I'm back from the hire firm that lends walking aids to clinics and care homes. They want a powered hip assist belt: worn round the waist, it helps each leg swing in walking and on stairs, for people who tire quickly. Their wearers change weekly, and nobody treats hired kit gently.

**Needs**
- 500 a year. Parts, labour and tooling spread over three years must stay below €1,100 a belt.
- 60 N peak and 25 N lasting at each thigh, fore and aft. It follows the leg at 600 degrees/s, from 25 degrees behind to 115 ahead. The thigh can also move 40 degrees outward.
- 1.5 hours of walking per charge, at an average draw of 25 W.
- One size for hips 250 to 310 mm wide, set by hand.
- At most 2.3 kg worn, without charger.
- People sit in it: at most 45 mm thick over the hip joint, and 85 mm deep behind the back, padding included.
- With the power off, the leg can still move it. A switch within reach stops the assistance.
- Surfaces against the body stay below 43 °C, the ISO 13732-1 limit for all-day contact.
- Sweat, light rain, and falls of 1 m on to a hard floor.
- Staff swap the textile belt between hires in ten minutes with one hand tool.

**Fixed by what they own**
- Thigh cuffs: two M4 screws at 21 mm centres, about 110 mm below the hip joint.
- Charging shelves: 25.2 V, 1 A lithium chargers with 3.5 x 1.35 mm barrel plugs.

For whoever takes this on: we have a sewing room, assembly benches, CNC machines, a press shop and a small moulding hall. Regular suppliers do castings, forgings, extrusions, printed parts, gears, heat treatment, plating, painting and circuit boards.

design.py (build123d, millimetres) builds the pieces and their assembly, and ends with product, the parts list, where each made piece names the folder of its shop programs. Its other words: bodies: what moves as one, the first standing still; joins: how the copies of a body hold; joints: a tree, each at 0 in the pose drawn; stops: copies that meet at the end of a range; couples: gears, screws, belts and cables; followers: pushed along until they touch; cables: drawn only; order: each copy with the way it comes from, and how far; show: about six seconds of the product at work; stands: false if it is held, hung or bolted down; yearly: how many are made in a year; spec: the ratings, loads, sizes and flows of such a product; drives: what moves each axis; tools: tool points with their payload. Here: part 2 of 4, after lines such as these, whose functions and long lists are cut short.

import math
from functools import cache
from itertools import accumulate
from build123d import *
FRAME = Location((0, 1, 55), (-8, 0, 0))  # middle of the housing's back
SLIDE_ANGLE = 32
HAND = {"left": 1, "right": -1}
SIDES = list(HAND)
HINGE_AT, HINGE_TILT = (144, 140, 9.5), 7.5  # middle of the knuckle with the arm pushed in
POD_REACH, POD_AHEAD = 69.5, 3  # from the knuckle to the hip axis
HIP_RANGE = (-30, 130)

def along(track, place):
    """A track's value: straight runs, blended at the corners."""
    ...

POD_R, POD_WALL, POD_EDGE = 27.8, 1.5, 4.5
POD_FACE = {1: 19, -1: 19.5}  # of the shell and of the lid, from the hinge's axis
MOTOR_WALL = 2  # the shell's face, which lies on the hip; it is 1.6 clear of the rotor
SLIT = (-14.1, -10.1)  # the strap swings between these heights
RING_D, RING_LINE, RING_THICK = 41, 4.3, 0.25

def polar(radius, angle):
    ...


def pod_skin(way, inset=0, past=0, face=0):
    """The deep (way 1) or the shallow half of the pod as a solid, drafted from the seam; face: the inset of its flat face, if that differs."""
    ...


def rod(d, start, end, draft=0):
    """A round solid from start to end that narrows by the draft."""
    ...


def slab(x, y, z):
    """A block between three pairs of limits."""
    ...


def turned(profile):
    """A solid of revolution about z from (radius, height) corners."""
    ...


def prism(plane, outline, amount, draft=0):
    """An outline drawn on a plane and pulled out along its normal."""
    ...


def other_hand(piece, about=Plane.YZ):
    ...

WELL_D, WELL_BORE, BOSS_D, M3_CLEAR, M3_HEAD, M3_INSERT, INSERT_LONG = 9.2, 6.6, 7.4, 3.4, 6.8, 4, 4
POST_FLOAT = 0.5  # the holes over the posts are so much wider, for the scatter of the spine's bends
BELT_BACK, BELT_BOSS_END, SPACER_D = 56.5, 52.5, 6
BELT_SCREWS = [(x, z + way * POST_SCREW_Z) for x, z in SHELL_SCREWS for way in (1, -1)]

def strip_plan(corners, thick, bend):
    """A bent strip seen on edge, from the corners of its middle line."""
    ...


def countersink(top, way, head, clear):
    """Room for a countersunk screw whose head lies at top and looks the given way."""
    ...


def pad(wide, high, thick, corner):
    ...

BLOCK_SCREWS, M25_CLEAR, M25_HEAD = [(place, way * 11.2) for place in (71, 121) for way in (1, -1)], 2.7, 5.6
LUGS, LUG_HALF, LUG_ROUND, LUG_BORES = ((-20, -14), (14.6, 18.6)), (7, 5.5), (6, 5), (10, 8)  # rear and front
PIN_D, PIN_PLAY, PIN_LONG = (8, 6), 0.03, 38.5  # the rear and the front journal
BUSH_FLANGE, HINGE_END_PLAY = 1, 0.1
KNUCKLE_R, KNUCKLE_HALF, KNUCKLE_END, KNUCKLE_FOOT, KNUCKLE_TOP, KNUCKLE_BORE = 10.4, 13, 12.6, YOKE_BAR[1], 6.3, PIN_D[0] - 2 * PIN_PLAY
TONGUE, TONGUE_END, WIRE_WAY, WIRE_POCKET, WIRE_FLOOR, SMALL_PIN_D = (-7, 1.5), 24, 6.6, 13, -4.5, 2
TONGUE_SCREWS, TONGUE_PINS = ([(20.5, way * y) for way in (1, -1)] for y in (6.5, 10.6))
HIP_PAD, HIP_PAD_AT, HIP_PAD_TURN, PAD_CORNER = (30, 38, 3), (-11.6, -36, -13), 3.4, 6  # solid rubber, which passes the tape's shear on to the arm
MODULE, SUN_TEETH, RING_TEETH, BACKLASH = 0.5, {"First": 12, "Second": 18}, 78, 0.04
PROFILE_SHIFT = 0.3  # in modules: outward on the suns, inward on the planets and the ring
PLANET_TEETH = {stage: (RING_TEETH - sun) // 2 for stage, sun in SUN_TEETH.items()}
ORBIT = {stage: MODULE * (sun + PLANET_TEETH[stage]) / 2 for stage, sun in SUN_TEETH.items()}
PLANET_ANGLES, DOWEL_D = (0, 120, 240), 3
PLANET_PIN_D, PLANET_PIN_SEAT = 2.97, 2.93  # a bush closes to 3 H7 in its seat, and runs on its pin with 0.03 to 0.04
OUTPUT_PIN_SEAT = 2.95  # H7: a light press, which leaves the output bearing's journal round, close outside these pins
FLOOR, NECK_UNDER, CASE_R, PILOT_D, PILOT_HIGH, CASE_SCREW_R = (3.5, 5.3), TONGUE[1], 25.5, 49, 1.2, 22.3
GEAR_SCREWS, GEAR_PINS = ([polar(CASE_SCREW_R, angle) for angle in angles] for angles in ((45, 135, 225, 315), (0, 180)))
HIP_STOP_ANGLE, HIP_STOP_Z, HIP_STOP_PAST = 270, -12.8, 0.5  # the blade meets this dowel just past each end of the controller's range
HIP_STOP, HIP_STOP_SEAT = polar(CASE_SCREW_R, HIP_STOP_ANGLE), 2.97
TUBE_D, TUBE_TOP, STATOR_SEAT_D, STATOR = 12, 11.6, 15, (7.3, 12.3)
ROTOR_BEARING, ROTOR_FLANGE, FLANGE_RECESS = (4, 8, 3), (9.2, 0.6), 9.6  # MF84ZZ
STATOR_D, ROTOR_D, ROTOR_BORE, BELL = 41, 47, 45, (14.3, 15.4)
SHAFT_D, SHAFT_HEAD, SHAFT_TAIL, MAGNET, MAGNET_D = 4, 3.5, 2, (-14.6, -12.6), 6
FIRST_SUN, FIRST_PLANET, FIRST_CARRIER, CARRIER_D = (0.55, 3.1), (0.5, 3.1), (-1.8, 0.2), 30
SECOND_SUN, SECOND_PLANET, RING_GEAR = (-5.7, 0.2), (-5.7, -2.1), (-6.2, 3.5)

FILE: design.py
PLANET_BUSH, BUSH_OVER, BUSH_PROUD, TOOTH_LEAD, BORE_LEAD, PIN_LEAD = (3, 6), 0.02, 0.2, 0.3, 0.2, 0.2  # stock bushes come so much over their H7 seats
SUN_BUSH_BORE, SUN_BUSH_OD, SUN_BUSH_L, SUN_BUSH_WALL, SUN_BUSH_CH = 4, 5.5, 4, 0.75, 0.5  # the last: length of the 20 degree lead-in outside
SHIM_RING_D, SHIM_RING_OUTER, SHIM_RING_T = 20, 28, 1  # DIN 988
SHIM_FACE, SHIM_SEAT = 3.4, (19.6, 28.2)  # the thrust shim's groove is 0.5 deeper than the end play
OUTPUT_BEARING, OUTPUT_SEAT, COVER_BOTTOM, HUB, HUB_FLANGE_D = (30, 37, 4), -10.6, -11.2, (-11.7, -6), 31.6  # 6706-2RS
RETAINER, RETAINER_SEAT_D = (35.2, 40.2, 0.4), 40.5  # bore, outside, sheet
BOND_PLAY, PRELOAD_HIGH = 0.02, 0.4  # the output bearing slips onto its journal and is bonded; so are the rotor's, in their seats too, under a wave washer's preload
ROTOR_SEAT_D, OUTPUT_SEAT_D = ROTOR_BEARING[1] + BOND_PLAY, OUTPUT_BEARING[1] - 0.02  # G7, N7
HUB_SCREWS = [polar(10, angle + 60) for angle in PLANET_ANGLES]
FIRST_PINS, DOWELS = ([polar(orbit, angle) for angle in PLANET_ANGLES] for orbit in ORBIT.values())
BLADE, CLAMP, CLAMP_D, CLAMP_BORE, CLAMP_DOWEL = (-12.5, -11.7), (-14.3, -12.5), 29, 8, 3.2
HIP_MAGNET_D, HIP_MAGNET_HIGH, HALL_ANGLE = 34, 1.5, 22.5  # four poles: two sensors 45 degrees apart read the hip's angle over 180 degrees
NECK_HALF, NECK_END, NECK_EAR = 15, -52.5, (-47, -17)
PHASE_HOLE, PHASE_SEAT = (-34, 6), (10, FLOOR[1] - 1.5)  # place and size of the grommet's hole; size and floor of its seat
CHASSIS_SCREWS, CHASSIS_PINS = ([(x - POD_REACH, y - POD_AHEAD) for x, y in places] for places in (TONGUE_SCREWS, TONGUE_PINS))
STANDOFFS, STANDOFF_LONG = [(-42, 11), (-42, -11), (-30.5, -11)], 18
SHELL_RIBS = (0, 100, -100)  # they stand on the chassis, and keep a pressed shell off the rotor
STANDOFF_HOLES = STANDOFFS + [(STANDOFFS[2][0], -STANDOFFS[2][1])]
DRIVER_THICK, DRIVER_R, DRIVER_END, DRIVER_HALF = 1, 21, -50, 14
DRIVER_Z = NECK_UNDER - STANDOFF_LONG - DRIVER_THICK
PLUG_WINDOW = ((-43, -29.2), 14.2)  # the three plugs come through it, and go in once the board is on its standoffs
# A pressed lid lands on the clamp disc and the blade's root by these posts, before it meets the board or the strap
HUB_POSTS, RIM_POST_R, RIM_POST_ANGLES = [(0, 5.6), (0, -5.6)], 19, (35, -35, 105, -105)
LID_POST_D, LID_POST_GAP, LID_POST_HOLE = 2, 0.3, 3
M25_INSERT = 3.5

STRAP_EDGES, STRAP_ROOT, STRAP_END, STRAP_SLANT = (-16, 21.5), 26.5, (100, 3), 27
STRAP_THICK = 2.8  # a skin of 1 on each face of the blade
TAB_WIDE, TAB_LONG, TAB_HOLES, TAB_HOLE_D = 30, 15, (10, 21), 4.5
TAB = Location(STRAP_END, STRAP_SLANT)
BLADE_ROOT, BLADE_DOWEL, BLADE_PLAY = 24.5, 3.05, 0.25


def profile_shift(teeth):
    return PROFILE_SHIFT if teeth in SUN_TEETH.values() else -PROFILE_SHIFT


def datum_radius(teeth):
    """Where the hob's or the broach's reference line lies."""
    return MODULE * (teeth / 2 + profile_shift(teeth))


def tooth_corners(teeth, outside, root, thin):
    """Each flank of an involute wheel as three points, or four if its root lies inside the base circle, root to tip, for a tooth that is thinner by thin."""
    pitch = MODULE * teeth / 2
    base = pitch * math.cos(math.radians(20))
    involute = lambda r: math.tan(a := math.acos(min(base / r, 1))) - a
    thick = MODULE * (math.pi / 2 + 2 * profile_shift(teeth) * math.tan(math.radians(20))) - thin
    half = lambda r: math.degrees(thick / (2 * pitch) + involute(pitch) - involute(r))
    start = max(base, root)
    return [(r, half(r)) for r in ([root] if root < start else []) + [start, (start + outside) / 2, outside]]


def tooth_flanks(teeth, inner, thin, tip=1):
    """The rising and the falling flank of every tooth: of a spur wheel with a tooth on +x, or of the room inside a ring gear with a tooth there. tip: in modules."""
    datum = datum_radius(teeth)
    flank = tooth_corners(teeth, datum + MODULE * (1.25 if inner else tip), datum - MODULE * (1 if inner else 1.25), -thin if inner else thin)
    return [[polar(r, 360 / teeth * (k + 0.5 * inner) + way * half) for r, half in flank[::-way]] for k in range(teeth) for way in (-1, 1)]


def tooth_points(teeth, inner=False, thin=BACKLASH, tip=1):
    return [[round(v, 3) for v in point] for flank in tooth_flanks(teeth, inner, thin, tip) for point in flank]


@cache
def gear_outline(teeth, inner=False, thin=BACKLASH, tip=1):
    flanks, edges = tooth_flanks(teeth, inner, thin, tip), []
    for k, flank in enumerate(flanks):
        upward = flank[::-1] if k % 2 else flank
        edges += [Edge.make_three_point_arc(*upward[-3:]), Edge.make_line(flanks[k - 1][-1], flank[0])] + [Edge.make_line(*upward[:2])] * (len(flank) > 3)
    return Face(Wire(edges))


def teeth(count, heights, inner=False, thin=BACKLASH, tip=1):
    return Solid.extrude(Pos(0, 0, heights[0]) * gear_outline(count, inner, thin, tip), (0, 0, heights[1] - heights[0]))


def through(d, places, heights=(-20, 20)):
    return [rod(d, (x, y, heights[0]), (x, y, heights[1])) for x, y in places]


def pin_seats(d, places, top):
    """Through holes with a lead-in at the top."""
    return [Pos(x, y) * turned([(0, -20), (d / 2, -20), (d / 2, top - PIN_LEAD), (d / 2 + PIN_LEAD, top), (0, top)]) for x, y in places]


def keyhole(radius, end, half, blend):
    """A round head with a neck toward the hinge."""
    with BuildSketch() as outline:
        Circle(radius)
        Rectangle(-end, 2 * half, align=(Align.MAX, Align.CENTER))
        fillet([v for v in outline.vertices() if v.X < 0 and abs(v.Y) > 1], blend)
    return outline.sketch


@cache
def chassis_outline():
    with BuildSketch() as outline:
        add(keyhole(CASE_R, NECK_END, NECK_HALF, 3.5))
        x, y = NECK_EAR  # for the rear pin
        Polygon((NECK_END, y), (x, y), (x + 7, -NECK_HALF), (NECK_END, 0), align=None)
        fillet(outline.vertices().group_by(Axis.X)[0].sort_by(Axis.Y)[0], 3)
    return outline.sketch


@cache
def make_left_pod_chassis():
    bore, shim = ROTOR_SEAT_D / 2, SHIM_FACE + SHIM_RING_T
    with BuildPart() as chassis:
        with BuildSketch(Plane.XY.offset(NECK_UNDER)):
            add(chassis_outline())
        extrude(amount=FLOOR[1] - NECK_UNDER)
        add(turned([(0, FLOOR[1]), (STATOR_SEAT_D / 2, FLOOR[1]), (STATOR_SEAT_D / 2, STATOR[0]), (TUBE_D / 2 - 0.02, STATOR[0]), (TUBE_D / 2 - 0.02, TUBE_TOP - 0.3), (TUBE_D / 2 - 0.32, TUBE_TOP), (0, TUBE_TOP)]))
        add(turned([(0, 0), (PILOT_D / 2, 0), (PILOT_D / 2, FLOOR[0]), (FLANGE_RECESS / 2, FLOOR[0]), (FLANGE_RECESS / 2, FLOOR[0] + ROTOR_FLANGE[1]),
                    (bore, FLOOR[0] + ROTOR_FLANGE[1]), (bore, TUBE_TOP - 0.3), (bore + 0.3, TUBE_TOP), (0, TUBE_TOP)]), mode=Mode.SUBTRACT)
        with BuildSketch(Plane.XY.offset(FLOOR[0])):
            Circle(SHIM_SEAT[1] / 2)
            Circle(SHIM_SEAT[0] / 2, mode=Mode.SUBTRACT)
        extrude(amount=shim - FLOOR[0], mode=Mode.SUBTRACT)
        add(through(2.2, GEAR_SCREWS) + through(3.2, CHASSIS_SCREWS) + through(SMALL_PIN_D, GEAR_PINS + CHASSIS_PINS) + through(M25_CLEAR, STANDOFFS), mode=Mode.SUBTRACT)
        add(through(PHASE_HOLE[1], [(PHASE_HOLE[0], 0)]) + through(PHASE_SEAT[0], [(PHASE_HOLE[0], 0)], (0, PHASE_SEAT[1])), mode=Mode.SUBTRACT)
    return chassis.part


def make_right_pod_chassis():
    return other_hand(make_left_pod_chassis(), Plane.XZ)


BELL_HUB = TUBE_TOP + ROTOR_FLANGE[1] + PRELOAD_HIGH


def tip_radius(count):
    return datum_radius(count) + MODULE


def shaft_profile(over=0):
    """The lower journal runs in the second sun's bush; the bell is pressed over the knurl, down to the shoulder of the upper one."""
    low, high, head, tail, sun = SHAFT_D / 2 - 0.02, (SHAFT_D - BOND_PLAY) / 2, SHAFT_HEAD / 2 + 0.015, SHAFT_TAIL / 2 - 0.02, tip_radius(SUN_TEETH["First"])
    return [(0, MAGNET[0]), (tail - 0.2, MAGNET[0]), (tail, MAGNET[0] + 0.2), (tail, MAGNET[1]), (low - 0.2, MAGNET[1]), (low, MAGNET[1] + 0.2), (low, FIRST_SUN[0]), (sun - TOOTH_LEAD, FIRST_SUN[0]), (sun + over, FIRST_SUN[0] + TOOTH_LEAD + over),
            (sun + over, FIRST_SUN[1]), (2.5, FIRST_SUN[1]), (2.5, FLOOR[0]), (high, FLOOR[0]), (high, BELL_HUB), (head, BELL_HUB), (head, BELL[1] - 0.3), (head - 0.3, BELL[1]), (0, BELL[1])]


@cache
def make_rotor_shaft():
    with BuildPart() as shaft:
        add(teeth(SUN_TEETH["First"], (MAGNET[0] - 1, BELL[1] + 1)))
        add(turned(shaft_profile(0.2)), mode=Mode.INTERSECT)
    return shaft.part


def bell_profile():
    bore, spigot, rim = SHAFT_HEAD / 2, ROTOR_BORE / 2 - 0.02, ROTOR_BORE / 2 - 1.5
    return [(bore, BELL[1]), (bore, BELL_HUB), (3.5, BELL_HUB), (4, BELL_HUB + 0.5), (4, BELL[0]), (rim, BELL[0]), (rim, BELL[0] - 1.2), (spigot - 0.3, BELL[0] - 1.2), (spigot, BELL[0] - 0.9), (spigot, BELL[0]), (ROTOR_D / 2, BELL[0]), (ROTOR_D / 2, BELL[1] - 0.4), (ROTOR_D / 2 - 0.4, BELL[1])]


BELL_HOLES, BELL_HOLE_D = [polar(12, 60 * k) for k in range(6)], 8


def make_rotor_bell():
    with BuildPart() as bell:
        add(turned(bell_profile()))
        add(through(BELL_HOLE_D, BELL_HOLES), mode=Mode.SUBTRACT)
    return bell.part


PLANET_BORE, SUN_BORE = PLANET_BUSH[1], SUN_BUSH_OD  # both H7


def wheel_profile(count, heights, bore, over=0, spline=()):
    """A gear's blank, with lead-ins at both ends of its teeth and its bore; spline: the corners of a turned-down top end."""
    r, (low, high) = tip_radius(count), heights
    top = spline or [(r + over, high - TOOTH_LEAD - over), (r - TOOTH_LEAD, high)]
    return [(bore / 2 + BORE_LEAD, low), (r - TOOTH_LEAD, low), (r + over, low + TOOTH_LEAD + over), *top, (bore / 2 + BORE_LEAD, high), (bore / 2, high - BORE_LEAD), (bore / 2, low + BORE_LEAD)]


def planet_profile(stage, heights, over=0):
    return wheel_profile(PLANET_TEETH[stage], (0, round(heights[1] - heights[0], 2)), PLANET_BORE, over)


def wheel(count, profile):
    with BuildPart() as gear:
        add(teeth(count, (-10, 10)))
        add(turned(profile), mode=Mode.INTERSECT)
    return gear.part


@cache
def make_first_planet():
    return wheel(PLANET_TEETH["First"], planet_profile("First", FIRST_PLANET, 0.2))


@cache
def make_second_planet():
    return wheel(PLANET_TEETH["Second"], planet_profile("Second", SECOND_PLANET, 0.2))


SPLINE_TEETH, SPLINE_THIN, SPLINE_TIP = SUN_TEETH["Second"], BACKLASH - 0.03, 0.2  # the sun's turned-down teeth are a spline in the carrier, bonded with retaining compound


def sun_profile(over=0):
    """The carrier seats on the ends of its full teeth."""
    r, (seat, top) = datum_radius(SPLINE_TEETH) + MODULE * SPLINE_TIP - 0.04, FIRST_CARRIER
    return wheel_profile(SPLINE_TEETH, SECOND_SUN, SUN_BORE, over, [(tip_radius(SPLINE_TEETH) + over, seat), (r, seat), (r, top - TOOTH_LEAD), (r - TOOTH_LEAD, top)])


@cache
def make_second_sun():
    return wheel(SUN_TEETH["Second"], sun_profile(0.2))


def make_first_carrier():
    with BuildPart() as carrier:
        add(rod(CARRIER_D, (0, 0, FIRST_CARRIER[0]), (0, 0, FIRST_CARRIER[1])))
        add([teeth(SPLINE_TEETH, (-5, 5), thin=SPLINE_THIN, tip=SPLINE_TIP)] + pin_seats(PLANET_PIN_SEAT, FIRST_PINS, FIRST_CARRIER[1]), mode=Mode.SUBTRACT)
    return carrier.part


def ring_profile():
    """It sits in its pilots H7/f7; the broach takes the last tenth of its bore."""
    r, bore, (low, high) = PILOT_D / 2 - 0.02, datum_radius(RING_TEETH) - MODULE - 0.1, RING_GEAR
    return [(bore, low + 0.4), (bore + 0.4, low), (r - 0.3, low), (r, low + 0.3), (r, high - 0.3), (r - 0.3, high), (bore, high)]


@cache
def make_ring_gear():
    with BuildPart() as ring:
        add(turned(ring_profile()))
        add([teeth(RING_TEETH, (-10, 10), inner=True)] + through(2.2, GEAR_SCREWS) + through(SMALL_PIN_D, GEAR_PINS), mode=Mode.SUBTRACT)
    return ring.part


def bearing_cover_profile():
    seat, top, recess = OUTPUT_SEAT_D / 2, RING_GEAR[0], RING_GEAR[0] - RETAINER[2]
    return [(17.5, COVER_BOTTOM), (CASE_R - 0.4, COVER_BOTTOM), (CASE_R, COVER_BOTTOM + 0.4), (CASE_R, top + PILOT_HIGH), (PILOT_D / 2, top + PILOT_HIGH), (PILOT_D / 2, top),
            (RETAINER_SEAT_D / 2, top), (RETAINER_SEAT_D / 2, recess), (seat + 0.3, recess), (seat, recess - 0.3), (seat, OUTPUT_SEAT), (17.5, OUTPUT_SEAT)]


def make_bearing_cover():
    with BuildPart() as cover:
        add(turned(bearing_cover_profile()))
        add(through(2, GEAR_SCREWS) + through(SMALL_PIN_D, GEAR_PINS), mode=Mode.SUBTRACT)
        add([seat.mirror(Plane.XY) for seat in pin_seats(HIP_STOP_SEAT, [HIP_STOP], -COVER_BOTTOM)], mode=Mode.SUBTRACT)
    return cover.part


@cache
def retainer_outline():
    with BuildSketch() as outline:
        Circle(RETAINER[1] / 2)
        Circle(RETAINER[0] / 2, mode=Mode.SUBTRACT)
    return outline.sketch


def make_bearing_retainer():
    """The ring gear holds it on the output bearing's outer ring."""
    with BuildPart() as retainer:
        add(retainer_outline())
        extrude(amount=RETAINER[2])
    return retainer.part


def hub_profile():
    r, shoulder = (OUTPUT_BEARING[0] - BOND_PLAY) / 2, OUTPUT_SEAT + OUTPUT_BEARING[2]
    return [(2.5, HUB[0]), (r - 0.3, HUB[0]), (r, HUB[0] + 0.3), (r, shoulder), (HUB_FLANGE_D / 2, shoulder), (HUB_FLANGE_D / 2, HUB[1]), (2.5, HUB[1])]


def make_output_carrier():
    with BuildPart() as hub:
        add(turned(hub_profile()))
        add(pin_seats(OUTPUT_PIN_SEAT, DOWELS, HUB[1]) + through(2.5, HUB_SCREWS), mode=Mode.SUBTRACT)
    return hub.part


def spacer_profile():
    return [(15.05, HUB[0]), (16.2, HUB[0]), (16.2, OUTPUT_SEAT), (15.05, OUTPUT_SEAT)]


def make_output_spacer():
    with BuildPart() as spacer:
        add(turned(spacer_profile()))
    return spacer.part


def clamp_profile():
    return [(CLAMP_BORE / 2, CLAMP[0]), (CLAMP_D / 2 - 0.4, CLAMP[0]), (CLAMP_D / 2, CLAMP[0] + 0.4), (CLAMP_D / 2, CLAMP[1]), (CLAMP_BORE / 2, CLAMP[1])]


def make_clamp_disc():
    with BuildPart() as disc:
        add(turned(clamp_profile()))
        add([Pos(x, y) * countersink(CLAMP[0], -1, M25_HEAD, M25_CLEAR) for x, y in HUB_SCREWS] + through(CLAMP_DOWEL, DOWELS), mode=Mode.SUBTRACT)
    return disc.part


def on_tab(x, y):
    return tuple((TAB * Pos(x, y)).position)[:2]


def strap_reach(y):
    """Where the sleeve's slanted end lies."""
    return STRAP_END[0] - (y - STRAP_END[1]) * math.tan(math.radians(STRAP_SLANT))


# The strap is covered in two shots, so that the blade never floats in the melt: the sleeve, with the blade lying flat on the mould, and then the face, with the sleeve lying on it
BLADE_HALF = (BLADE[1] - BLADE[0]) / 2
BLADE_KEYS, BLADE_KEY_D = [(x, STRAP_END[1] + way * 6) for x in (60, 74) for way in (1, -1)], 4  # the two shots fuse through these, and round the blade's edges


def stop_way():
    """The room that the stop dowel sweeps in the blade's root; its round ends are the stops."""
    r = DOWEL_D / 2 + BLADE_PLAY
    past = HIP_STOP_PAST - math.degrees(BLADE_PLAY / CASE_SCREW_R)
    first, last = HIP_STOP_ANGLE - HIP_RANGE[1] - past, HIP_STOP_ANGLE - HIP_RANGE[0] + past
    with BuildSketch() as room:
        Polygon((0, 0), *[polar(40, first + (last - first) * k / 4) for k in range(5)], align=None)
        Circle(CASE_SCREW_R - r, mode=Mode.SUBTRACT)
        with Locations(polar(CASE_SCREW_R, first), polar(CASE_SCREW_R, last)):
            Circle(r)
    return room.sketch


@cache
def blade_outline():
    with BuildSketch() as blade:
        with BuildLine():
            low, high = STRAP_EDGES[0] + 1.5, STRAP_EDGES[1] - 1.5
            Polyline((0, low), (98, low), on_tab(-2, -TAB_WIDE / 2), on_tab(TAB_LONG, -TAB_WIDE / 2), on_tab(TAB_LONG, TAB_WIDE / 2), on_tab(-2, TAB_WIDE / 2), (84, high), (0, high), close=True)
        make_face()
        fillet(blade.vertices().sort_by(Axis((0, 0, 0), (*polar(1, STRAP_SLANT), 0)))[-2:], 3.5)
        Circle(BLADE_ROOT)
        add(stop_way(), mode=Mode.SUBTRACT)
        for d, places in ((CLAMP_BORE, [(0, 0)]), (BLADE_DOWEL, DOWELS), (M25_CLEAR, HUB_SCREWS), (BLADE_KEY_D, BLADE_KEYS), (TAB_HOLE_D, [on_tab(TAB_HOLES[0], way * TAB_HOLES[1] / 2) for way in (1, -1)])):
            with Locations(places):
                Circle(d / 2, mode=Mode.SUBTRACT)
    return blade.sketch


@cache
def make_strap_blade():
    """The strap's spring steel core, about its middle plane; its end is the tab."""
    with BuildPart() as blade:
        add(blade_outline())
        extrude(amount=BLADE_HALF, both=True)
    return blade.part


@cache
def sleeve_body():
    with BuildPart() as body:
        with BuildSketch():
            Polygon((5, STRAP_EDGES[0]), *[(strap_reach(y), y) for y in STRAP_EDGES], (5, STRAP_EDGES[1]), align=None)
            Circle(STRAP_ROOT, mode=Mode.SUBTRACT)
        extrude(amount=STRAP_THICK / 2, both=True)
        with BuildSketch():  # the step and the bead at the tab
            with Locations(TAB):
                Rectangle(9, TAB_WIDE + 2)
        extrude(amount=STRAP_THICK / 2, both=True)
        with BuildSketch():
            with Locations(TAB * Pos(3.8, 0), TAB * Pos(-0.9, 0)):
                Rectangle(1.4, TAB_WIDE + 2)
        extrude(amount=STRAP_THICK / 2 + 0.5, both=True)
    return body.part


@cache
def make_strap_sleeve():
    with BuildPart() as sleeve:
        add(sleeve_body())
        split(bisect_by=Plane.XY.offset(BLADE_HALF), keep=Keep.BOTTOM)
        add(make_strap_blade(), mode=Mode.SUBTRACT)
    return sleeve.part


@cache
def make_strap_face():
    with BuildPart() as face:
        add(sleeve_body())
        split(bisect_by=Plane.XY.offset(BLADE_HALF), keep=Keep.TOP)
    return face.part


@cache
def make_driver_board():
    (near, far), wide = PLUG_WINDOW
    with BuildPart() as board:
        with BuildSketch():
            add(keyhole(DRIVER_R, DRIVER_END, DRIVER_HALF, 4))
            with Locations(((near + far) / 2, 0)):
                RectangleRounded(far - near, wide, 1, mode=Mode.SUBTRACT)
            with Locations([Location(polar(RIM_POST_R + 3, angle), angle) for angle in RIM_POST_ANGLES]):
                SlotCenterToCenter(6, LID_POST_HOLE, mode=Mode.SUBTRACT)
        extrude(amount=DRIVER_THICK)
        add(through(M25_CLEAR, STANDOFF_HOLES) + through(LID_POST_HOLE, HUB_POSTS), mode=Mode.SUBTRACT)
    return board.part


def ring_groove(way):
    near, far = way * (POD_FACE[way] - RING_THICK), way * (POD_FACE[way] + 1)
    return turned([(RING_D / 2 - RING_LINE - 0.1, near), (RING_D / 2 + 0.1, near), (RING_D / 2 + 0.1, far), (RING_D / 2 - RING_LINE - 0.1, far)])


def strap_sweep():
    """The room that the strap passes through; its ends lean, for the mould's shut-off."""
    ends = [Location((0, 0), angle) * Pos(0, edge) for angle, edge in ((HIP_RANGE[0] - 2, STRAP_EDGES[0] - 0.9), (HIP_RANGE[1] + 2, STRAP_EDGES[1] + 0.9))]
    rear, front = ([tuple((end * Pos(x, 0)).position)[:2] for x in (0, 60)] for end in ends)
    return prism(Plane.XY.offset(SLIT[0] - 1), [rear[0], rear[1], (70, 60), front[1], front[0]], SLIT[1] - SLIT[0] + 1, 5)


NECK_WAY, NECK_WAY_TOP = (14.8, 13.9), TONGUE[1] + 1  # half widths of the shell's cut-out at the seam and at its top
SEAL_AT, SEAL_THICK, SEAL_SQUEEZE, SEAL_NOTCH = 14, 2.8, 0.16, (4.4, 1.4)  # from the hinge's axis; the notch grips the harness


def neck_window(grow=0, past=0):
    """The shell's cut-out, across the tongue; it runs on past the seam if asked."""
    half = [(NECK_WAY[0] + grow, SLIT[0] - grow - past), (NECK_WAY[1] + grow, NECK_WAY_TOP + grow)]
    return [*half, *[(-y, z) for y, z in half[::-1]]]


def tongue_way():
    return prism(Plane.YZ.offset(-60), [(y - POD_AHEAD, z) for y, z in neck_window(past=1)], 9)


@cache
def make_neck_seal():
    """It shuts the pod's neck round the tongue, and its tooth shuts the wire way; z runs along the tongue."""
    with BuildPart() as seal:
        with BuildSketch():
            Polygon(*neck_window(SEAL_SQUEEZE), align=None)
            with Locations((0, sum(TONGUE) / 2)):
                Rectangle(2 * KNUCKLE_HALF - SEAL_SQUEEZE, TONGUE[1] - TONGUE[0] - SEAL_SQUEEZE, mode=Mode.SUBTRACT)
            with Locations((0, WIRE_FLOOR)):
                Rectangle(WIRE_WAY + SEAL_SQUEEZE, TONGUE[1] - WIRE_FLOOR, align=(Align.CENTER, Align.MIN))
                RectangleRounded(SEAL_NOTCH[0], 2 * SEAL_NOTCH[1], SEAL_NOTCH[1] / 2, mode=Mode.SUBTRACT)
        extrude(amount=SEAL_THICK)
    return seal.part


@cache
def make_left_pod_shell():
    with BuildPart() as room:
        add(pod_skin(1, POD_WALL, 1, MOTOR_WALL))
        rib = prism(Plane.XY.offset(FLOOR[1]), [(ROTOR_D / 2 + 1, -0.5), (30, -0.5), (30, 0.5), (ROTOR_D / 2 + 1, 0.5)], POD_FACE[1] - FLOOR[1], -0.6)
        add([Rot(0, 0, angle) * rib for angle in SHELL_RIBS], mode=Mode.SUBTRACT)
    with BuildPart() as shell:
        add(pod_skin(1))
        add(room.part, mode=Mode.SUBTRACT)
        add([rod(5.8, (x, y, FLOOR[1]), (x, y, POD_FACE[1] - 1), -1) for x, y in STANDOFFS])
        add([rod(M25_INSERT, (x, y, FLOOR[1]), (x, y, FLOOR[1] + 4)) for x, y in STANDOFFS], mode=Mode.SUBTRACT)
        add([rod(3, (x, y, FLOOR[1] + 4), (x, y, POD_FACE[1] - MOTOR_WALL), 1) for x, y in STANDOFFS], mode=Mode.SUBTRACT)
        add([strap_sweep(), tongue_way(), ring_groove(1)], mode=Mode.SUBTRACT)
    return shell.part


@cache
def make_left_pod_lid():
    with BuildPart() as lid:
        add(pod_skin(-1))
        add(pod_skin(-1, POD_WALL, 1), mode=Mode.SUBTRACT)
        add([rod(7, (x, y, 1 - POD_FACE[-1]), (x, y, DRIVER_Z)) for x, y in STANDOFFS])
        add([rod(LID_POST_D, (x, y, seat - LID_POST_GAP), (x, y, 1 - POD_FACE[-1]), -1) for seat, places in ((CLAMP[0], HUB_POSTS), (BLADE[0], [polar(RIM_POST_R, angle) for angle in RIM_POST_ANGLES])) for x, y in places])
        add([Pos(x, y) * countersink(-POD_FACE[-1], -1, M25_HEAD, M25_CLEAR) for x, y in STANDOFFS] + [ring_groove(-1)], mode=Mode.SUBTRACT)
    return lid.part


def make_right_pod_shell():
    return other_hand(make_left_pod_shell())


def make_right_pod_lid():
    return other_hand(make_left_pod_lid())


@cache
def ring_outline():
    with BuildSketch() as ring:
        Circle(RING_D / 2)
        Circle(RING_D / 2 - RING_LINE, mode=Mode.SUBTRACT)
    return ring.sketch

def make_ring_inlay():
    with BuildPart() as inlay:
        add(ring_outline())
        extrude(amount=RING_THICK)
    return inlay.part


# ---------------------------------------------------------------- padded belt, in the frame
BELT_THICK, BELT_FLAT, BELT_BENDS = 8, 61, (50, 53)
BELT_RUN, BELT_TOE = {"left": 34, "right": 6}, {"left": 4, "right": 1}
WING_START, WING_TAPER, WING_LONG, WING_TIP, WING_TIP_R, WING_BLEND = 181, 12, 106, (8, 29), 13, 45  # round the waist from the middle of the back
BELT_TOP, BELT_BOTTOM = [(0, -44, 0), (66, -44, 22), (WING_START, -31.5, 0)], 47
BELT_LAYERS = {"shell": (-4, -3), "stiffener": (-3, -2), "foam": (-3, 2), "mesh": (2, 4)}  # from the middle toward the wearer; the stiffener sinks into the foam
# The stiffener carries the drives' reaction from the belt plate and the hook tapes round the pelvis; it ends at each wing's seam
STIFFENER_INSET, STIFFENER_LONG, STIFFENER_CORNER = 9, 50, 8
WING_SEAM, WING_SEAM_AT = (1.5, 36, 0.5), (53, 13)
BINDING = (0.8, 2.9, 7)  # beside, over and down the edge
BELT_MIDDLE = BELT_BACK + BELT_THICK / 2
BELT_PLATE, BELT_PLATE_CORNER, LUMBAR_PAD, LUMBAR_Z, PIPING_D = (114, 71, 3), 9, (118, 75, 9), 1.5, 3
WEBBING = (25, 1.2)
WEBBING_Z, LOOP = 13, (31, 10, 3)
LOOP_AHEAD = {"left": 54, "right": 60}  # along the wing
ELBOW_TAB, ELBOW_TAB_AT = (25, 9, 3), {"left": 144, "right": 118}
# Sewn through the stiffener, it meets the arm's hook tape at every width: its ends round the waist, its width and thickness
LOOP_PANEL_ENDS, LOOP_PANEL, LOOP_PANEL_Z = (112, 202), (38, 1), HINGE_AT[2] + HIP_PAD_AT[2]


@cache
def belt_half(side, inward=0):
    """The belt's line in plan from the middle of the back to where a wing starts."""
    turns = (SLIDE_ANGLE, 90 - SLIDE_ANGLE + BELT_TOE[side])
    rest = WING_START - BELT_FLAT - BELT_RUN[side] - sum(radius * math.radians(turn) for radius, turn in zip(BELT_BENDS, turns))
    with BuildLine() as half:
        line = Line((0, BELT_MIDDLE + inward), (HAND[side] * BELT_FLAT, BELT_MIDDLE + inward))
        for radius, turn, run in zip(BELT_BENDS, turns, (BELT_RUN[side], rest)):
            arc = JernArc(line @ 1, line % 1, radius - inward, HAND[side] * turn)
            line = PolarLine(arc @ 1, run, direction=arc % 1)
    return half.wire()


def on_girth(side, girth, z=0):
    """So far round the belt's middle line: x runs on along it and y is the frame's z."""
    line = belt_half(side)
    ahead = line % (girth / WING_START)
    return Plane(line @ (girth / WING_START) + Vector(0, 0, z), x_dir=ahead, z_dir=ahead.cross(Vector(0, 0, 1)))


def edge_planes(side, height):
    """Square to an edge of the belt, y upward, at even steps to the wing."""
    planes = []
    for k in range(31):
        girth = WING_START * k / 30
        here = on_girth(side, girth, height(girth))
        planes.append(Plane(here.origin, x_dir=-here.z_dir, z_dir=here.x_dir + Vector(0, 0, height(girth + 0.5) - height(girth - 0.5))))
    return planes


def belt_top(girth):
    return along(BELT_TOP, abs(girth))


def wing_corners(inset=0, long=WING_LONG, tip=WING_TIP_R):
    """Corners of a wing with their radii, from its top edge round: x runs ahead and y is the frame's z."""
    roots, share = (belt_top(WING_START + WING_TAPER), BELT_BOTTOM), (long - WING_TAPER) / (WING_LONG - WING_TAPER)
    tips = [(long, root + (z - root) * share + way * inset, tip) for root, z, way in zip(roots, WING_TIP, (1, -1))]
    return [(WING_TAPER, roots[0] + inset, WING_BLEND), *tips, (WING_TAPER, roots[1] - inset, WING_BLEND)]


def ply_shape(name):
    """How far a ply lies inside the belt's edges, and the length and corners of its wings."""
    return (STIFFENER_INSET, STIFFENER_LONG, STIFFENER_CORNER) if name == "stiffener" else (0, WING_LONG, WING_TIP_R)


@cache
def wing_edge(inset=0, *end):
    corners = wing_corners(inset, *end)
    with BuildLine() as edge:
        FilletPolyline((0, belt_top(WING_START) + inset), *[corner[:2] for corner in corners], (0, BELT_BOTTOM - inset), radius=[corner[2] for corner in corners])
    return edge.wire()


def belt_layer(name):
    outside, inside = BELT_LAYERS[name]
    low, inset, edge = BELT_TOP[0][1] - 2, ply_shape(name)[0], wing_edge(*ply_shape(name))
    rim = [run for side in SIDES for inward in (outside, inside) for run in belt_half(side, inward).edges()] + [Edge.make_line(belt_half(side, outside) @ 1, belt_half(side, inside) @ 1) for side in SIDES]
    wing = Face(Wire([*edge.edges(), Edge.make_line(edge @ 0, edge @ 1)]))
    stations = [(side, WING_START * k / 30) for side, steps in (("right", range(30, 0, -1)), ("left", range(31))) for k in steps]
    above = [on_girth(side, girth, belt_top(girth) + inset) * Rot(0, 90 * HAND[side], 0) * Pos(0, -15) * Wire.make_rect(2 * BELT_THICK, 30) for side, girth in stations]
    with BuildPart() as layer:
        add(Solid.extrude(Pos(0, 0, low) * Face(Wire(rim)), (0, 0, BELT_BOTTOM - inset - low)))
        add(Solid.make_loft(above), mode=Mode.SUBTRACT)
        for side in SIDES:
            start = on_girth(side, WING_START).offset(-HAND[side] * outside)
            add(Solid.extrude(start * wing, start.z_dir * HAND[side] * (outside - inside)))
        add([rod(SPACER_D, (x, BELT_BACK - 1, z), (x, BELT_BACK + BELT_THICK + 1, z)) for x, z in BELT_SCREWS], mode=Mode.SUBTRACT)
    return layer.part


def make_belt_shell():
    return belt_layer("shell")


def make_belt_stiffener():
    return belt_layer("stiffener")


def make_belt_foam():
    return belt_layer("foam")


def make_belt_mesh():
    return belt_layer("mesh")


def loop_panel(side):
    """It follows the belt's outer face, on to the wing."""
    (first, last), (wide, thick), wing = LOOP_PANEL_ENDS, LOOP_PANEL, on_girth(side, WING_START)
    faces = []
    for inward in (-BELT_THICK / 2, -BELT_THICK / 2 - thick):
        line = belt_half(side, inward)
        rest = line.trim(line.param_at_point(line.closest_points(on_girth(side, first).origin)[0]), 1)
        faces.append(Wire([*rest.edges(), Edge.make_line(line @ 1, line @ 1 + wing.x_dir * (last - WING_START))]))
    with BuildPart() as panel:
        with BuildSketch(Plane.XY.offset(LOOP_PANEL_Z)):
            make_face([*faces[0].edges(), *faces[1].edges(), *[Edge.make_line(faces[0] @ end, faces[1] @ end) for end in (0, 1)]])
        extrude(amount=wide / 2, both=True)
    return panel.part


def make_left_loop_panel():
    return loop_panel("left")


def make_right_loop_panel():
    return loop_panel("right")


def make_wing_seam():
    return pad(*WING_SEAM, 0.5)


def wing_seam_place(side):
    """On the mesh, z toward the wearer."""
    return FRAME * on_girth(side, WING_START).location * Pos(*WING_SEAM_AT, -HAND[side] * BELT_THICK / 2) * Rot(0, 90 + 90 * HAND[side], 0)


def make_binding():
    half, (beside, over, down) = BELT_THICK / 2, BINDING
    with BuildSketch() as fold:
        Polygon((half + beside, -down), (half + beside, over), (-half - beside, over), (-half - beside, -down), (-half, -down), (-half, 0), (half, 0), (half, -down), align=None)
        fillet(fold.vertices().group_by(Axis.Y)[-1], 4)
    section = fold.face()
    with BuildPart() as binding:
        for side in SIDES:
            top, bottom = edge_planes(side, belt_top), edge_planes(side, lambda girth: BELT_BOTTOM)
            add(Solid.make_loft([plane * Rot(0, 0, 180) * section.outer_wire() for plane in top]))
            add(Solid.sweep(bottom[0] * section, Pos(0, 0, BELT_BOTTOM) * belt_half(side)))
            add(Solid.sweep(bottom[-1] * section, on_girth(side, WING_START) * wing_edge()))
    return binding.part


def belt_screw_places():
    return [(x, LUMBAR_Z - z) for x, z in BELT_SCREWS]


@cache
def belt_plate_outline():
    with BuildSketch() as outline:
        RectangleRounded(*BELT_PLATE[:2], BELT_PLATE_CORNER)
        with Locations(belt_screw_places()):
            SlotCenterToCenter(2 * POST_FLOAT, M3_CLEAR, mode=Mode.SUBTRACT)
    return outline.sketch


def make_belt_plate():
    with BuildPart() as plate:
        add(belt_plate_outline())
        extrude(amount=BELT_PLATE[2])
    return plate.part


LUMBAR_FOAM, LUMBAR_CLOTH, LUMBAR_CORNER = (108, 65, 5), 1, 11


def make_lumbar_foam():
    return pad(*LUMBAR_FOAM, BELT_PLATE_CORNER)


def lumbar_form(inset):
    with BuildPart() as form:
        with BuildSketch():
            RectangleRounded(LUMBAR_PAD[0] - 2 * inset, LUMBAR_PAD[1] - 2 * inset, LUMBAR_CORNER - inset)
        extrude(amount=LUMBAR_PAD[2] - inset)
        fillet(form.edges().group_by(Axis.Z)[-1], 5 - inset)
    return form.part


def make_lumbar_cover():
    with BuildPart() as cover:
        add(lumbar_form(0))
        add(lumbar_form(LUMBAR_CLOTH), mode=Mode.SUBTRACT)
    return cover.part


def make_lumbar_piping():
    """It is sewn round the cover's hem."""
    with BuildPart() as piping:
        with BuildSketch(Plane.XY.offset(BINDING[0])):
            RectangleRounded(LUMBAR_PAD[0] + PIPING_D, LUMBAR_PAD[1] + PIPING_D, LUMBAR_CORNER + PIPING_D / 2)
        extrude(amount=PIPING_D)
        fillet(piping.edges().filter_by(Axis.Z, reverse=True), 0.45 * PIPING_D)
        with BuildSketch():
            RectangleRounded(*LUMBAR_PAD[:2], LUMBAR_CORNER)
        extrude(amount=LUMBAR_PAD[2], mode=Mode.SUBTRACT)
    return piping.part


def on_belt(y):
    """In the middle of the back, z toward the wearer."""
    return FRAME * Location((0, y, LUMBAR_Z), (-90, 0, 0))


def make_belt_loop():
    """Its origin is the bar that is sewn on; x points away from the belt."""
    with BuildPart() as loop:
        with BuildSketch(Plane.XZ):
            with Locations((LOOP[1] / 2, 0)):
                RectangleRounded(LOOP[1], LOOP[0], 3)
                RectangleRounded(LOOP[1] - 5, LOOP[0] - 4.6, 0.6, mode=Mode.SUBTRACT)
        extrude(amount=LOOP[2] / 2, both=True)
    return loop.part


def outside_belt(side, girth, ahead=0, out=0):
    """On the belt's outer face at the webbing's height; x points away from the belt."""
    here = on_girth(side, girth, WEBBING_Z)
    away = here.z_dir * HAND[side]
    return FRAME * Plane(here.origin + here.x_dir * ahead + away * (BELT_THICK / 2 + out), x_dir=away, z_dir=(0, 0, 1)).location


def on_wing(side, ahead, out=0):
    return outside_belt(side, WING_START, ahead, out)


def make_elbow_tab():
    """A doubled tab of webbing whose ends are sewn flat on the belt's bend; x points away from the belt."""
    (high, long, thick), radius = ELBOW_TAB, BELT_BENDS[1] + BELT_THICK / 2 + LOOP_PANEL[1]
    with BuildPart() as tab:
        with BuildSketch():
            with Locations((-radius, 0)):
                Circle(radius + WEBBING[1])
                Circle(radius, mode=Mode.SUBTRACT)
            Rectangle(long, high, mode=Mode.INTERSECT)
            with Locations((long / 2, 0)):
                Rectangle(long, thick)
            with Locations((long / 2 + WEBBING[1], 0)):
                Rectangle(long, thick - 2 * WEBBING[1], mode=Mode.SUBTRACT)
        extrude(amount=high / 2, both=True)
    return tab.part


# Each half of the buckle has a ladder lock: the webbing goes round its locking bar, and the pulled strand pinches the tail on its end bar.
LOCK_BAR, LOCK_SLOT, LOCK_BAR_CORNER, BAR_LEGS, WEBBING_SQUEEZE = 3.2, 3.5, 0.8, 18, 0.1
STRAND = (LOCK_BAR + WEBBING[1]) / 2 - WEBBING_SQUEEZE  # from the locking bar's middle to the webbing's
PINCHED, KEEPER_AT = STRAND - WEBBING[1] - 0.02, {"left": -8.5, "right": -15}
# On each locking bar; x points away from the webbing's two legs
BAR = {"left": Plane((161, 419, 15.7), x_dir=(-0.48, 0.877, 0), z_dir=(-0.877, -0.48, 0)).location, "right": Location((-193.5, 376, 8.5), (12, 0, 0)) * Rot(0, 0, 93)}
WEBBING_RUN = {"left": [(174, 226, 27, 88), (201, 260, 16.5, 90), (209, 290, 14, 90), (199, 328, 14, 90), (180, 370, 15, 90)], "right": [(-141, 234, 31, 80), (-158, 260, 23, 50), (-177, 296, 13, 22), (-188, 338, 8, 3)]}
WEBBING_TAIL = {"left": [(192, 372, 14.5, 90), (212, 336, 13, 90)], "right": [(-186, 335, 2.2, 0), (-177, 288, 1.6, 0), (-169, 238, 1.4, 0)]}


def ribbon(stations, first, last=None):
    """Webbing through stations (point, way across), with its direction at the ends."""
    points = [point for point, _ in stations]
    path = Edge.make_spline(points, [first, last or (points[-1] - points[-2]).normalized()])
    marks = [0, *accumulate((b - a).length for a, b in zip(points, points[1:]))]
    sections = []
    for k in range(25):
        s = marks[-1] * k / 24
        n = min(sum(mark <= s for mark in marks), len(marks) - 1)
        t = (s - marks[n - 1]) / (marks[n] - marks[n - 1])
        across, ahead = stations[n - 1][1] * (1 - t) + stations[n][1] * t, path % (k / 24)
        sections.append(Plane(path @ (k / 24), x_dir=across - ahead * across.dot(ahead), z_dir=ahead) * Wire.make_rect(*WEBBING))
    return Solid.make_loft(sections), Plane(path @ 1, x_dir=across - ahead * across.dot(ahead), z_dir=ahead)


def way(place, x, y, z):
    return (place * Pos(x, y, z)).position - place.position


def webbing(side):
    """About its bar: sewn to the wing, through the loop, round the bar and back as a tail."""
    bar, back = BAR[side].inverse(), Vector(-1, 0, 0)
    def lying(rows):
        return [((bar * Pos(x, y, z)).position, way(bar, -math.cos(math.radians(roll)), 0, HAND[side] * math.sin(math.radians(roll)) * way(BAR["left"], 0, 1, 0).Z)) for x, y, z, roll in rows]
    sewn, looped = bar * on_wing(side, LOOP_AHEAD[side] - 22, WEBBING[1] / 2), bar * on_wing(side, LOOP_AHEAD[side], LOOP[1] / 2)
    run = lying(WEBBING_RUN[side][::-1])
    up = way(sewn, 0, 0, 1) * math.copysign(1, way(sewn, 0, 0, 1).dot(run[-1][1]))
    astern = way(sewn, 0, -HAND[side], 0)
    main, end = ribbon([(Vector(-BAR_LEGS, 0, STRAND), Vector(0, 1, 0)), *run, (looped.position, up), (sewn.position, up)], back, astern)
    tail, tip = ribbon([(Vector(-BAR_LEGS, 0, -STRAND), Vector(0, 1, 0)), *lying(WEBBING_TAIL[side])], back)
    clear = -1.5 * LOCK_BAR - LOCK_SLOT - 1  # past the end bar
    locked = [(-STRAND, -STRAND), (-STRAND, PINCHED), (clear, PINCHED), (clear - 2, -STRAND)] if side == "right" else []
    with BuildPart() as strap:
        with BuildSketch(Plane.XZ):
            add(strip_plan([(-BAR_LEGS, STRAND), (STRAND, STRAND), (STRAND, -STRAND), *locked, (-BAR_LEGS, -STRAND)], WEBBING[1], LOCK_BAR_CORNER))
        extrude(amount=WEBBING[0] / 2, both=True)
        add([main, tail, Solid.extrude(Face(end * Wire.make_rect(*WEBBING)), end.z_dir * 30)])
        with BuildSketch(Plane(tip.origin, x_dir=tip.x_dir, z_dir=tip.y_dir)):
            with BuildLine():
                ThreePointArc((-WEBBING[0] / 2, 0), (0, -10), (WEBBING[0] / 2, 0))
                Line((-WEBBING[0] / 2, 0), (WEBBING[0] / 2, 0))
            make_face()
        extrude(amount=WEBBING[1] / 2, both=True)
    return strap.part


def make_left_webbing():
    return webbing("left")


def make_right_webbing():
    return webbing("right")


def make_keeper():
    with BuildPart() as keeper:
        with BuildSketch(Plane.YZ):
            RectangleRounded(WEBBING[0] + 2.2, WEBBING[1] + 2.2, 1.2)
            Rectangle(*WEBBING, mode=Mode.SUBTRACT)
        extrude(amount=3, both=True)
    return keeper.part


# ---------------------------------------------------------------- bought parts
SIDE_RELEASE_BUCKLE_STRAP = 25  # width of the strap
SIDE_RELEASE_BUCKLE_W = 31  # width
SIDE_RELEASE_BUCKLE_H = 8  # thickness
SIDE_RELEASE_BUCKLE_L = 55  # length, closed
SIDE_RELEASE_BUCKLE_SOCKET = 37  # length of the socket
SIDE_RELEASE_BUCKLE_WALL = 1.4  # wall over the prongs
SIDE_RELEASE_BUCKLE_RING = 6  # length of the socket's closed mouth
SIDE_RELEASE_BUCKLE_POCKET = 22  # depth of the pocket for the prongs
SOCKET_BAR = Pos(1.5 * LOCK_BAR + LOCK_SLOT - SIDE_RELEASE_BUCKLE_SOCKET, 0, SIDE_RELEASE_BUCKLE_H / 2)
PLUG_BAR = Pos(SIDE_RELEASE_BUCKLE_L - SIDE_RELEASE_BUCKLE_SOCKET - 1.5 * LOCK_BAR - LOCK_SLOT, 0, SIDE_RELEASE_BUCKLE_H / 2) * Rot(0, 0, 180)


def ladder_room():
    """What is open round a locking bar and its end bar, which lies toward -x."""
    near = LOCK_BAR / 2 + LOCK_SLOT
    with BuildPart() as room:
        with BuildSketch(Plane.XZ):
            with Locations((-LOCK_BAR, 0)):
                Rectangle(2 * (near + LOCK_BAR), 2 * SIDE_RELEASE_BUCKLE_H)
            RectangleRounded(LOCK_BAR, LOCK_BAR, LOCK_BAR_CORNER, mode=Mode.SUBTRACT)
            with Locations((-near, PINCHED - WEBBING[1] / 2)):
                Rectangle(3 * LOCK_BAR, 2 * SIDE_RELEASE_BUCKLE_H, align=Align.MAX, mode=Mode.SUBTRACT)
        extrude(amount=SIDE_RELEASE_BUCKLE_STRAP / 2 + 0.5, both=True)
    return room.part


def make_side_release_buckle_socket():
    deep = SIDE_RELEASE_BUCKLE_POCKET
    with BuildPart() as socket:
        with BuildSketch():
            with Locations((-SIDE_RELEASE_BUCKLE_SOCKET / 2, 0)):
                RectangleRounded(SIDE_RELEASE_BUCKLE_SOCKET, SIDE_RELEASE_BUCKLE_W, 0.1 * SIDE_RELEASE_BUCKLE_W)
            for side in (-1, 1):  # bays where fingers reach the prongs
                with Locations((-SIDE_RELEASE_BUCKLE_RING - 0.45 * (deep - SIDE_RELEASE_BUCKLE_RING), side * SIDE_RELEASE_BUCKLE_W * 0.55)):
                    Circle(0.2 * SIDE_RELEASE_BUCKLE_W, mode=Mode.SUBTRACT)
        extrude(amount=SIDE_RELEASE_BUCKLE_H)
        fillet(socket.faces().sort_by(Axis.Z)[-1].edges() + socket.faces().sort_by(Axis.Z)[0].edges(), 0.06 * SIDE_RELEASE_BUCKLE_H)
        with BuildSketch(Plane.XZ):  # side view: thinner towards the strap
            Polygon((0, 0), (0, SIDE_RELEASE_BUCKLE_H), (-deep, SIDE_RELEASE_BUCKLE_H), (-SIDE_RELEASE_BUCKLE_SOCKET, 0.72 * SIDE_RELEASE_BUCKLE_H), (-SIDE_RELEASE_BUCKLE_SOCKET, 0.28 * SIDE_RELEASE_BUCKLE_H), (-deep, 0), align=None)
        extrude(amount=SIDE_RELEASE_BUCKLE_W, both=True, mode=Mode.INTERSECT)
        with Locations((-deep / 2, 0, SIDE_RELEASE_BUCKLE_H / 2)):
            Box(deep, 0.84 * SIDE_RELEASE_BUCKLE_W, SIDE_RELEASE_BUCKLE_H - 2 * SIDE_RELEASE_BUCKLE_WALL, mode=Mode.SUBTRACT)
        with Locations((-SIDE_RELEASE_BUCKLE_RING - 0.43 * (deep - SIDE_RELEASE_BUCKLE_RING), 0, SIDE_RELEASE_BUCKLE_H / 2)):  # the windows at the sides
            Box(0.86 * (deep - SIDE_RELEASE_BUCKLE_RING), SIDE_RELEASE_BUCKLE_W + 1, SIDE_RELEASE_BUCKLE_H - 2 * SIDE_RELEASE_BUCKLE_WALL, mode=Mode.SUBTRACT)
        add(SOCKET_BAR * ladder_room(), mode=Mode.SUBTRACT)
    return socket.part


def make_side_release_buckle_plug():
    tip, base = SIDE_RELEASE_BUCKLE_POCKET - 1, SIDE_RELEASE_BUCKLE_L - SIDE_RELEASE_BUCKLE_SOCKET
    arm, thick = 0.42 * SIDE_RELEASE_BUCKLE_W - 0.2, 0.09 * SIDE_RELEASE_BUCKLE_W
    with BuildPart() as plug:
        with BuildSketch(Plane.XY.offset(SIDE_RELEASE_BUCKLE_WALL + 0.2)):
            for side in (-1, 1):  # prongs, each with a shoulder behind the socket's mouth
                with BuildLine():
                    Polyline((1, side * (arm - thick)), (1, side * arm), (-SIDE_RELEASE_BUCKLE_RING - 0.2, side * arm), (-SIDE_RELEASE_BUCKLE_RING - 0.2, side * SIDE_RELEASE_BUCKLE_W / 2))
                    Spline((-SIDE_RELEASE_BUCKLE_RING - 0.2, side * SIDE_RELEASE_BUCKLE_W / 2), (-0.5 * (SIDE_RELEASE_BUCKLE_RING + tip), side * 0.47 * SIDE_RELEASE_BUCKLE_W), (-tip, side * 0.24 * SIDE_RELEASE_BUCKLE_W))
                    Polyline((-tip, side * 0.24 * SIDE_RELEASE_BUCKLE_W), (-tip, side * 0.17 * SIDE_RELEASE_BUCKLE_W), (-0.5 * (SIDE_RELEASE_BUCKLE_RING + tip), side * (arm - thick)), (1, side * (arm - thick)))
                make_face()
            with Locations((1 - tip * 0.42, 0)):
                Rectangle(tip * 0.84, 0.12 * SIDE_RELEASE_BUCKLE_W)  # the guide between them
        extrude(amount=SIDE_RELEASE_BUCKLE_H - 2 * SIDE_RELEASE_BUCKLE_WALL - 0.4)
        with BuildSketch(Plane.XZ):  # side view of the half that stays outside
            Polygon((0.1, 0), (0.1, SIDE_RELEASE_BUCKLE_H), (0.2 * base, SIDE_RELEASE_BUCKLE_H), (base, 0.7 * SIDE_RELEASE_BUCKLE_H), (base, 0.3 * SIDE_RELEASE_BUCKLE_H), (0.2 * base, 0), align=None)
        extrude(amount=SIDE_RELEASE_BUCKLE_W / 2, both=True)
        fillet(plug.edges().group_by(Axis.X)[-1].filter_by(Axis.Z), 0.1 * SIDE_RELEASE_BUCKLE_W)
        add(PLUG_BAR * ladder_room(), mode=Mode.SUBTRACT)
    return plug.part


ROCKER_SWITCH_L = 15  # rim length, in front of the panel
ROCKER_SWITCH_W = 10.5  # rim width
ROCKER_SWITCH_RIM = 1.5  # rim thickness
ROCKER_SWITCH_CUT_L = 13.5  # cut-out length
ROCKER_SWITCH_CUT_W = 8.5  # cut-out width
ROCKER_SWITCH_PANEL_MIN = 0.8  # thinnest panel
ROCKER_SWITCH_PANEL_MAX = 2  # thickest panel
ROCKER_SWITCH_DEPTH = 10.5  # body depth behind the panel's front, without the tabs
ROCKER_SWITCH_TILT = 11  # tilt of the rocker to either side
ROCKER_SWITCH_TAB_W = 2.8  # width of the push-on tabs
ROCKER_SWITCH_TAB_L = 6  # length of the tabs
ROCKER_SWITCH_TABS = [[0, 0], [5, 0]]  # tabs' places, x and y


def make_rocker_switch_housing():
    with BuildPart() as housing:
        with Locations((0, 0, ROCKER_SWITCH_RIM / 2)):
            Box(ROCKER_SWITCH_L, ROCKER_SWITCH_W, ROCKER_SWITCH_RIM)
        fillet(housing.edges().filter_by(Axis.Z), 1)
        chamfer(housing.faces().sort_by(Axis.Z)[-1].edges(), 0.5)
        with Locations((0, 0, -ROCKER_SWITCH_DEPTH / 2)):
            Box(ROCKER_SWITCH_CUT_L - 0.3, ROCKER_SWITCH_CUT_W - 0.3, ROCKER_SWITCH_DEPTH)
        with BuildSketch(Plane.XZ):  # snap wedges at both ends; their slopes take every panel thickness
            end = ROCKER_SWITCH_CUT_L / 2 - 0.2
            Polygon((end, -ROCKER_SWITCH_PANEL_MIN), (end + 0.75, -ROCKER_SWITCH_PANEL_MAX - 0.4), (end, -ROCKER_SWITCH_DEPTH * 0.65), align=None)
            mirror(about=Plane.YZ)
        extrude(amount=ROCKER_SWITCH_CUT_W * 0.22, both=True)
        with Locations((0, 0, -2.5 - ROCKER_SWITCH_L / 10)):  # well for the rocker
            Box(ROCKER_SWITCH_CUT_L - 2.3, ROCKER_SWITCH_CUT_W - 1.7, ROCKER_SWITCH_L, align=(Align.CENTER, Align.CENTER, Align.MIN), mode=Mode.SUBTRACT)
        with Locations(Location((0, 0, ROCKER_SWITCH_RIM / 2), (90, 0, 0))):
            Cylinder(0.65, ROCKER_SWITCH_CUT_W - 0.8, mode=Mode.SUBTRACT)  # the rocker's pivots snap in here
        with Locations(*[(x, y, -ROCKER_SWITCH_DEPTH - ROCKER_SWITCH_TAB_L / 2) for x, y in ROCKER_SWITCH_TABS]):
            Box(0.8, ROCKER_SWITCH_TAB_W, ROCKER_SWITCH_TAB_L)
        with Locations(*[Location((x, y, -ROCKER_SWITCH_DEPTH - ROCKER_SWITCH_TAB_L * 0.6), (0, 90, 0)) for x, y in ROCKER_SWITCH_TABS]):
            Cylinder(ROCKER_SWITCH_TAB_W / 7, 2, mode=Mode.SUBTRACT)
    return housing.part


def make_rocker_switch_rocker():
    r, slope = ROCKER_SWITCH_CUT_L / 2 - 1.3, math.tan(math.radians(ROCKER_SWITCH_TILT))
    top = ROCKER_SWITCH_RIM / 2 + 0.3  # height of the V's bottom above the pivot
    with BuildPart() as level:
        with BuildSketch(Plane.XZ):
            Circle(r)
            Polygon((0, top), (r, top + r * slope), (r, -2), (-r, -2), (-r, top + r * slope), align=None, mode=Mode.INTERSECT)
        extrude(amount=ROCKER_SWITCH_CUT_W / 2 - 1, both=True)
        with Locations(Location((0, 0, 0), (90, 0, 0))):
            Cylinder(0.6, ROCKER_SWITCH_CUT_W - 0.9)
        with BuildSketch(Plane(Location((0.55 * r, 0, top + 0.55 * r * slope), (0, -ROCKER_SWITCH_TILT, 0)))):
            Rectangle(r * 0.4, 0.6)  # I: on
        extrude(amount=-0.2, mode=Mode.SUBTRACT)
        with BuildSketch(Plane(Location((-0.55 * r, 0, top + 0.55 * r * slope), (0, ROCKER_SWITCH_TILT, 0)))):
            Circle(r * 0.2)  # O: off
            Circle(r * 0.2 - 0.5, mode=Mode.SUBTRACT)
        extrude(amount=-0.2, mode=Mode.SUBTRACT)
    with BuildPart() as rocker:
        with Locations(Location((0, 0, ROCKER_SWITCH_RIM / 2), (0, -ROCKER_SWITCH_TILT, 0))):
            add(level.part)
    return rocker.part


BALL_PLUNGER_D = 4  # thread, M
BALL_PLUNGER_L = 9  # body length, without the nose
BALL_PLUNGER_NOSE = 2.5  # ball diameter
BALL_PLUNGER_S = 0.8  # stroke; the nose stands out as far
BALL_PLUNGER_SLOT = 0.6  # screwdriver slot's width; 0 with a hexagon socket
BALL_PLUNGER_HEX = 0  # hexagon socket across flats; 0 with a slot
BALL_PLUNGER_DEEP = 0.7  # depth of the slot or socket


def make_ball_plunger_body():
    r = BALL_PLUNGER_NOSE / 2
    lip = 0.12 * r
    mouth = math.sqrt(r * r - max(0, r - BALL_PLUNGER_S - lip) ** 2) + 0.02
    with BuildPart() as body:
        with Locations((0, 0, -BALL_PLUNGER_L / 2)):
            Cylinder(BALL_PLUNGER_D / 2, BALL_PLUNGER_L)
        chamfer(body.edges().filter_by(GeomType.CIRCLE), 0.08 * BALL_PLUNGER_D)
        with Locations((0, 0, -lip / 2)):
            Cylinder(mouth, lip, mode=Mode.SUBTRACT)  # rolled in, keeps the ball
        with Locations((0, 0, -lip - 0.3 * BALL_PLUNGER_L)):
            Cylinder(r + 0.05, 0.6 * BALL_PLUNGER_L, mode=Mode.SUBTRACT)  # room for the spring
        if BALL_PLUNGER_SLOT:
            with Locations((0, 0, BALL_PLUNGER_DEEP / 2 - BALL_PLUNGER_L)):
                Box(2 * BALL_PLUNGER_D, BALL_PLUNGER_SLOT, BALL_PLUNGER_DEEP, mode=Mode.SUBTRACT)
        else:
            with BuildSketch(Plane.XY.offset(-BALL_PLUNGER_L)):
                RegularPolygon(BALL_PLUNGER_HEX / 2, 6, major_radius=False)
            extrude(amount=BALL_PLUNGER_DEEP, mode=Mode.SUBTRACT)
    return body.part


def make_ball_plunger_ball():
    with BuildPart() as ball:
        with Locations((0, 0, BALL_PLUNGER_S - BALL_PLUNGER_NOSE / 2)):
            Sphere(BALL_PLUNGER_NOSE / 2)
    return ball.part


def flanged_bush(bore, outside, length, flange):
    """Its flange stands on z = 0."""
    end = BUSH_FLANGE - length
    with BuildPart() as bush:
        add(turned([(bore / 2, end), (outside / 2 - 0.3, end), (outside / 2, end + 0.5), (outside / 2, 0), (flange / 2, 0), (flange / 2, BUSH_FLANGE), (bore / 2 + 0.3, BUSH_FLANGE), (bore / 2, BUSH_FLANGE - 0.3)]))
    return bush.part


def make_rear_hinge_bush():
    return flanged_bush(PIN_D[0], LUG_BORES[0], 5.5, 15)


def make_front_hinge_bush():
    return flanged_bush(PIN_D[1], LUG_BORES[1], 4, 12)


def cross_recess(top, d):
    return [slab((-d * a, d * a), (-d * b, d * b), (top - 0.45 * d, top + 1)) for a, b in ((0.5, 0.11), (0.11, 0.5))]


def hexagon(flats, heights):
    return prism(Plane.XY.offset(heights[0]), [polar(flats / math.sqrt(3), 60 * k) for k in range(6)], heights[1] - heights[0])


def screw(head, d, length, key=0, point=0.3, core=0.8):
    """A screw from its head's profile; it has a hexagon socket if a key is given, and a cross recess otherwise."""
    top = head[0][1]
    with BuildPart() as piece:
        add(turned([(0, top), *head, (d / 2, point - length), (core * d / 2, -length), (0, -length)]))
        add([hexagon(key, (top - 0.4 * d, top))] if key else cross_recess(top, d), mode=Mode.SUBTRACT)
    return piece.part


def button_screw(length):
    return screw([(1.2, 1.65), (2.1, 1.2), (2.85, 0.4), (2.85, 0), (1.5, 0)], 3, length, 2)


def make_tapping_screw():
    return screw([(1.4, 1.8), (2.1, 1.1), (2.1, 0), (1.1, 0)], 2.2, 9.5, point=1.76, core=0.2)


def make_belt_screw():
    return button_screw(25)


def make_short_joint_screw():
    return button_screw(6)


def make_post_screw():
    return screw([(3.36, 0), (1.5, -1.86)], 3, 10, 2)


def make_joint_screw():
    return button_screw(8)


def make_chassis_screw():
    return button_screw(10)


def make_block_screw():
    return screw([(2.05, 2.5), (2.25, 2.25), (2.25, 0), (1.25, 0)], 2.5, 8, 2)


def make_stop_screw():
    return screw([(2.5, 3), (2.75, 2.7), (2.75, 0), (1.5, 0)], 3, 5, 2.5)


def make_gear_screw():
    return screw([(1.2, 1.6), (2, 0.7), (2, 0), (1, 0)], 2, 16)


def make_plate_screw():
    return screw([(2.24, 0), (1, -1.24)], 2, 5, 1.3, 0.2)


def make_pod_screw():
    return screw([(2.8, 0), (1.25, -1.55)], 2.5, 8, 1.5)


def ring(bore, outside, heights):
    with BuildPart() as piece:
        add(turned([(bore / 2, heights[0]), (outside / 2, heights[0]), (outside / 2, heights[1]), (bore / 2, heights[1])]))
    return piece.part
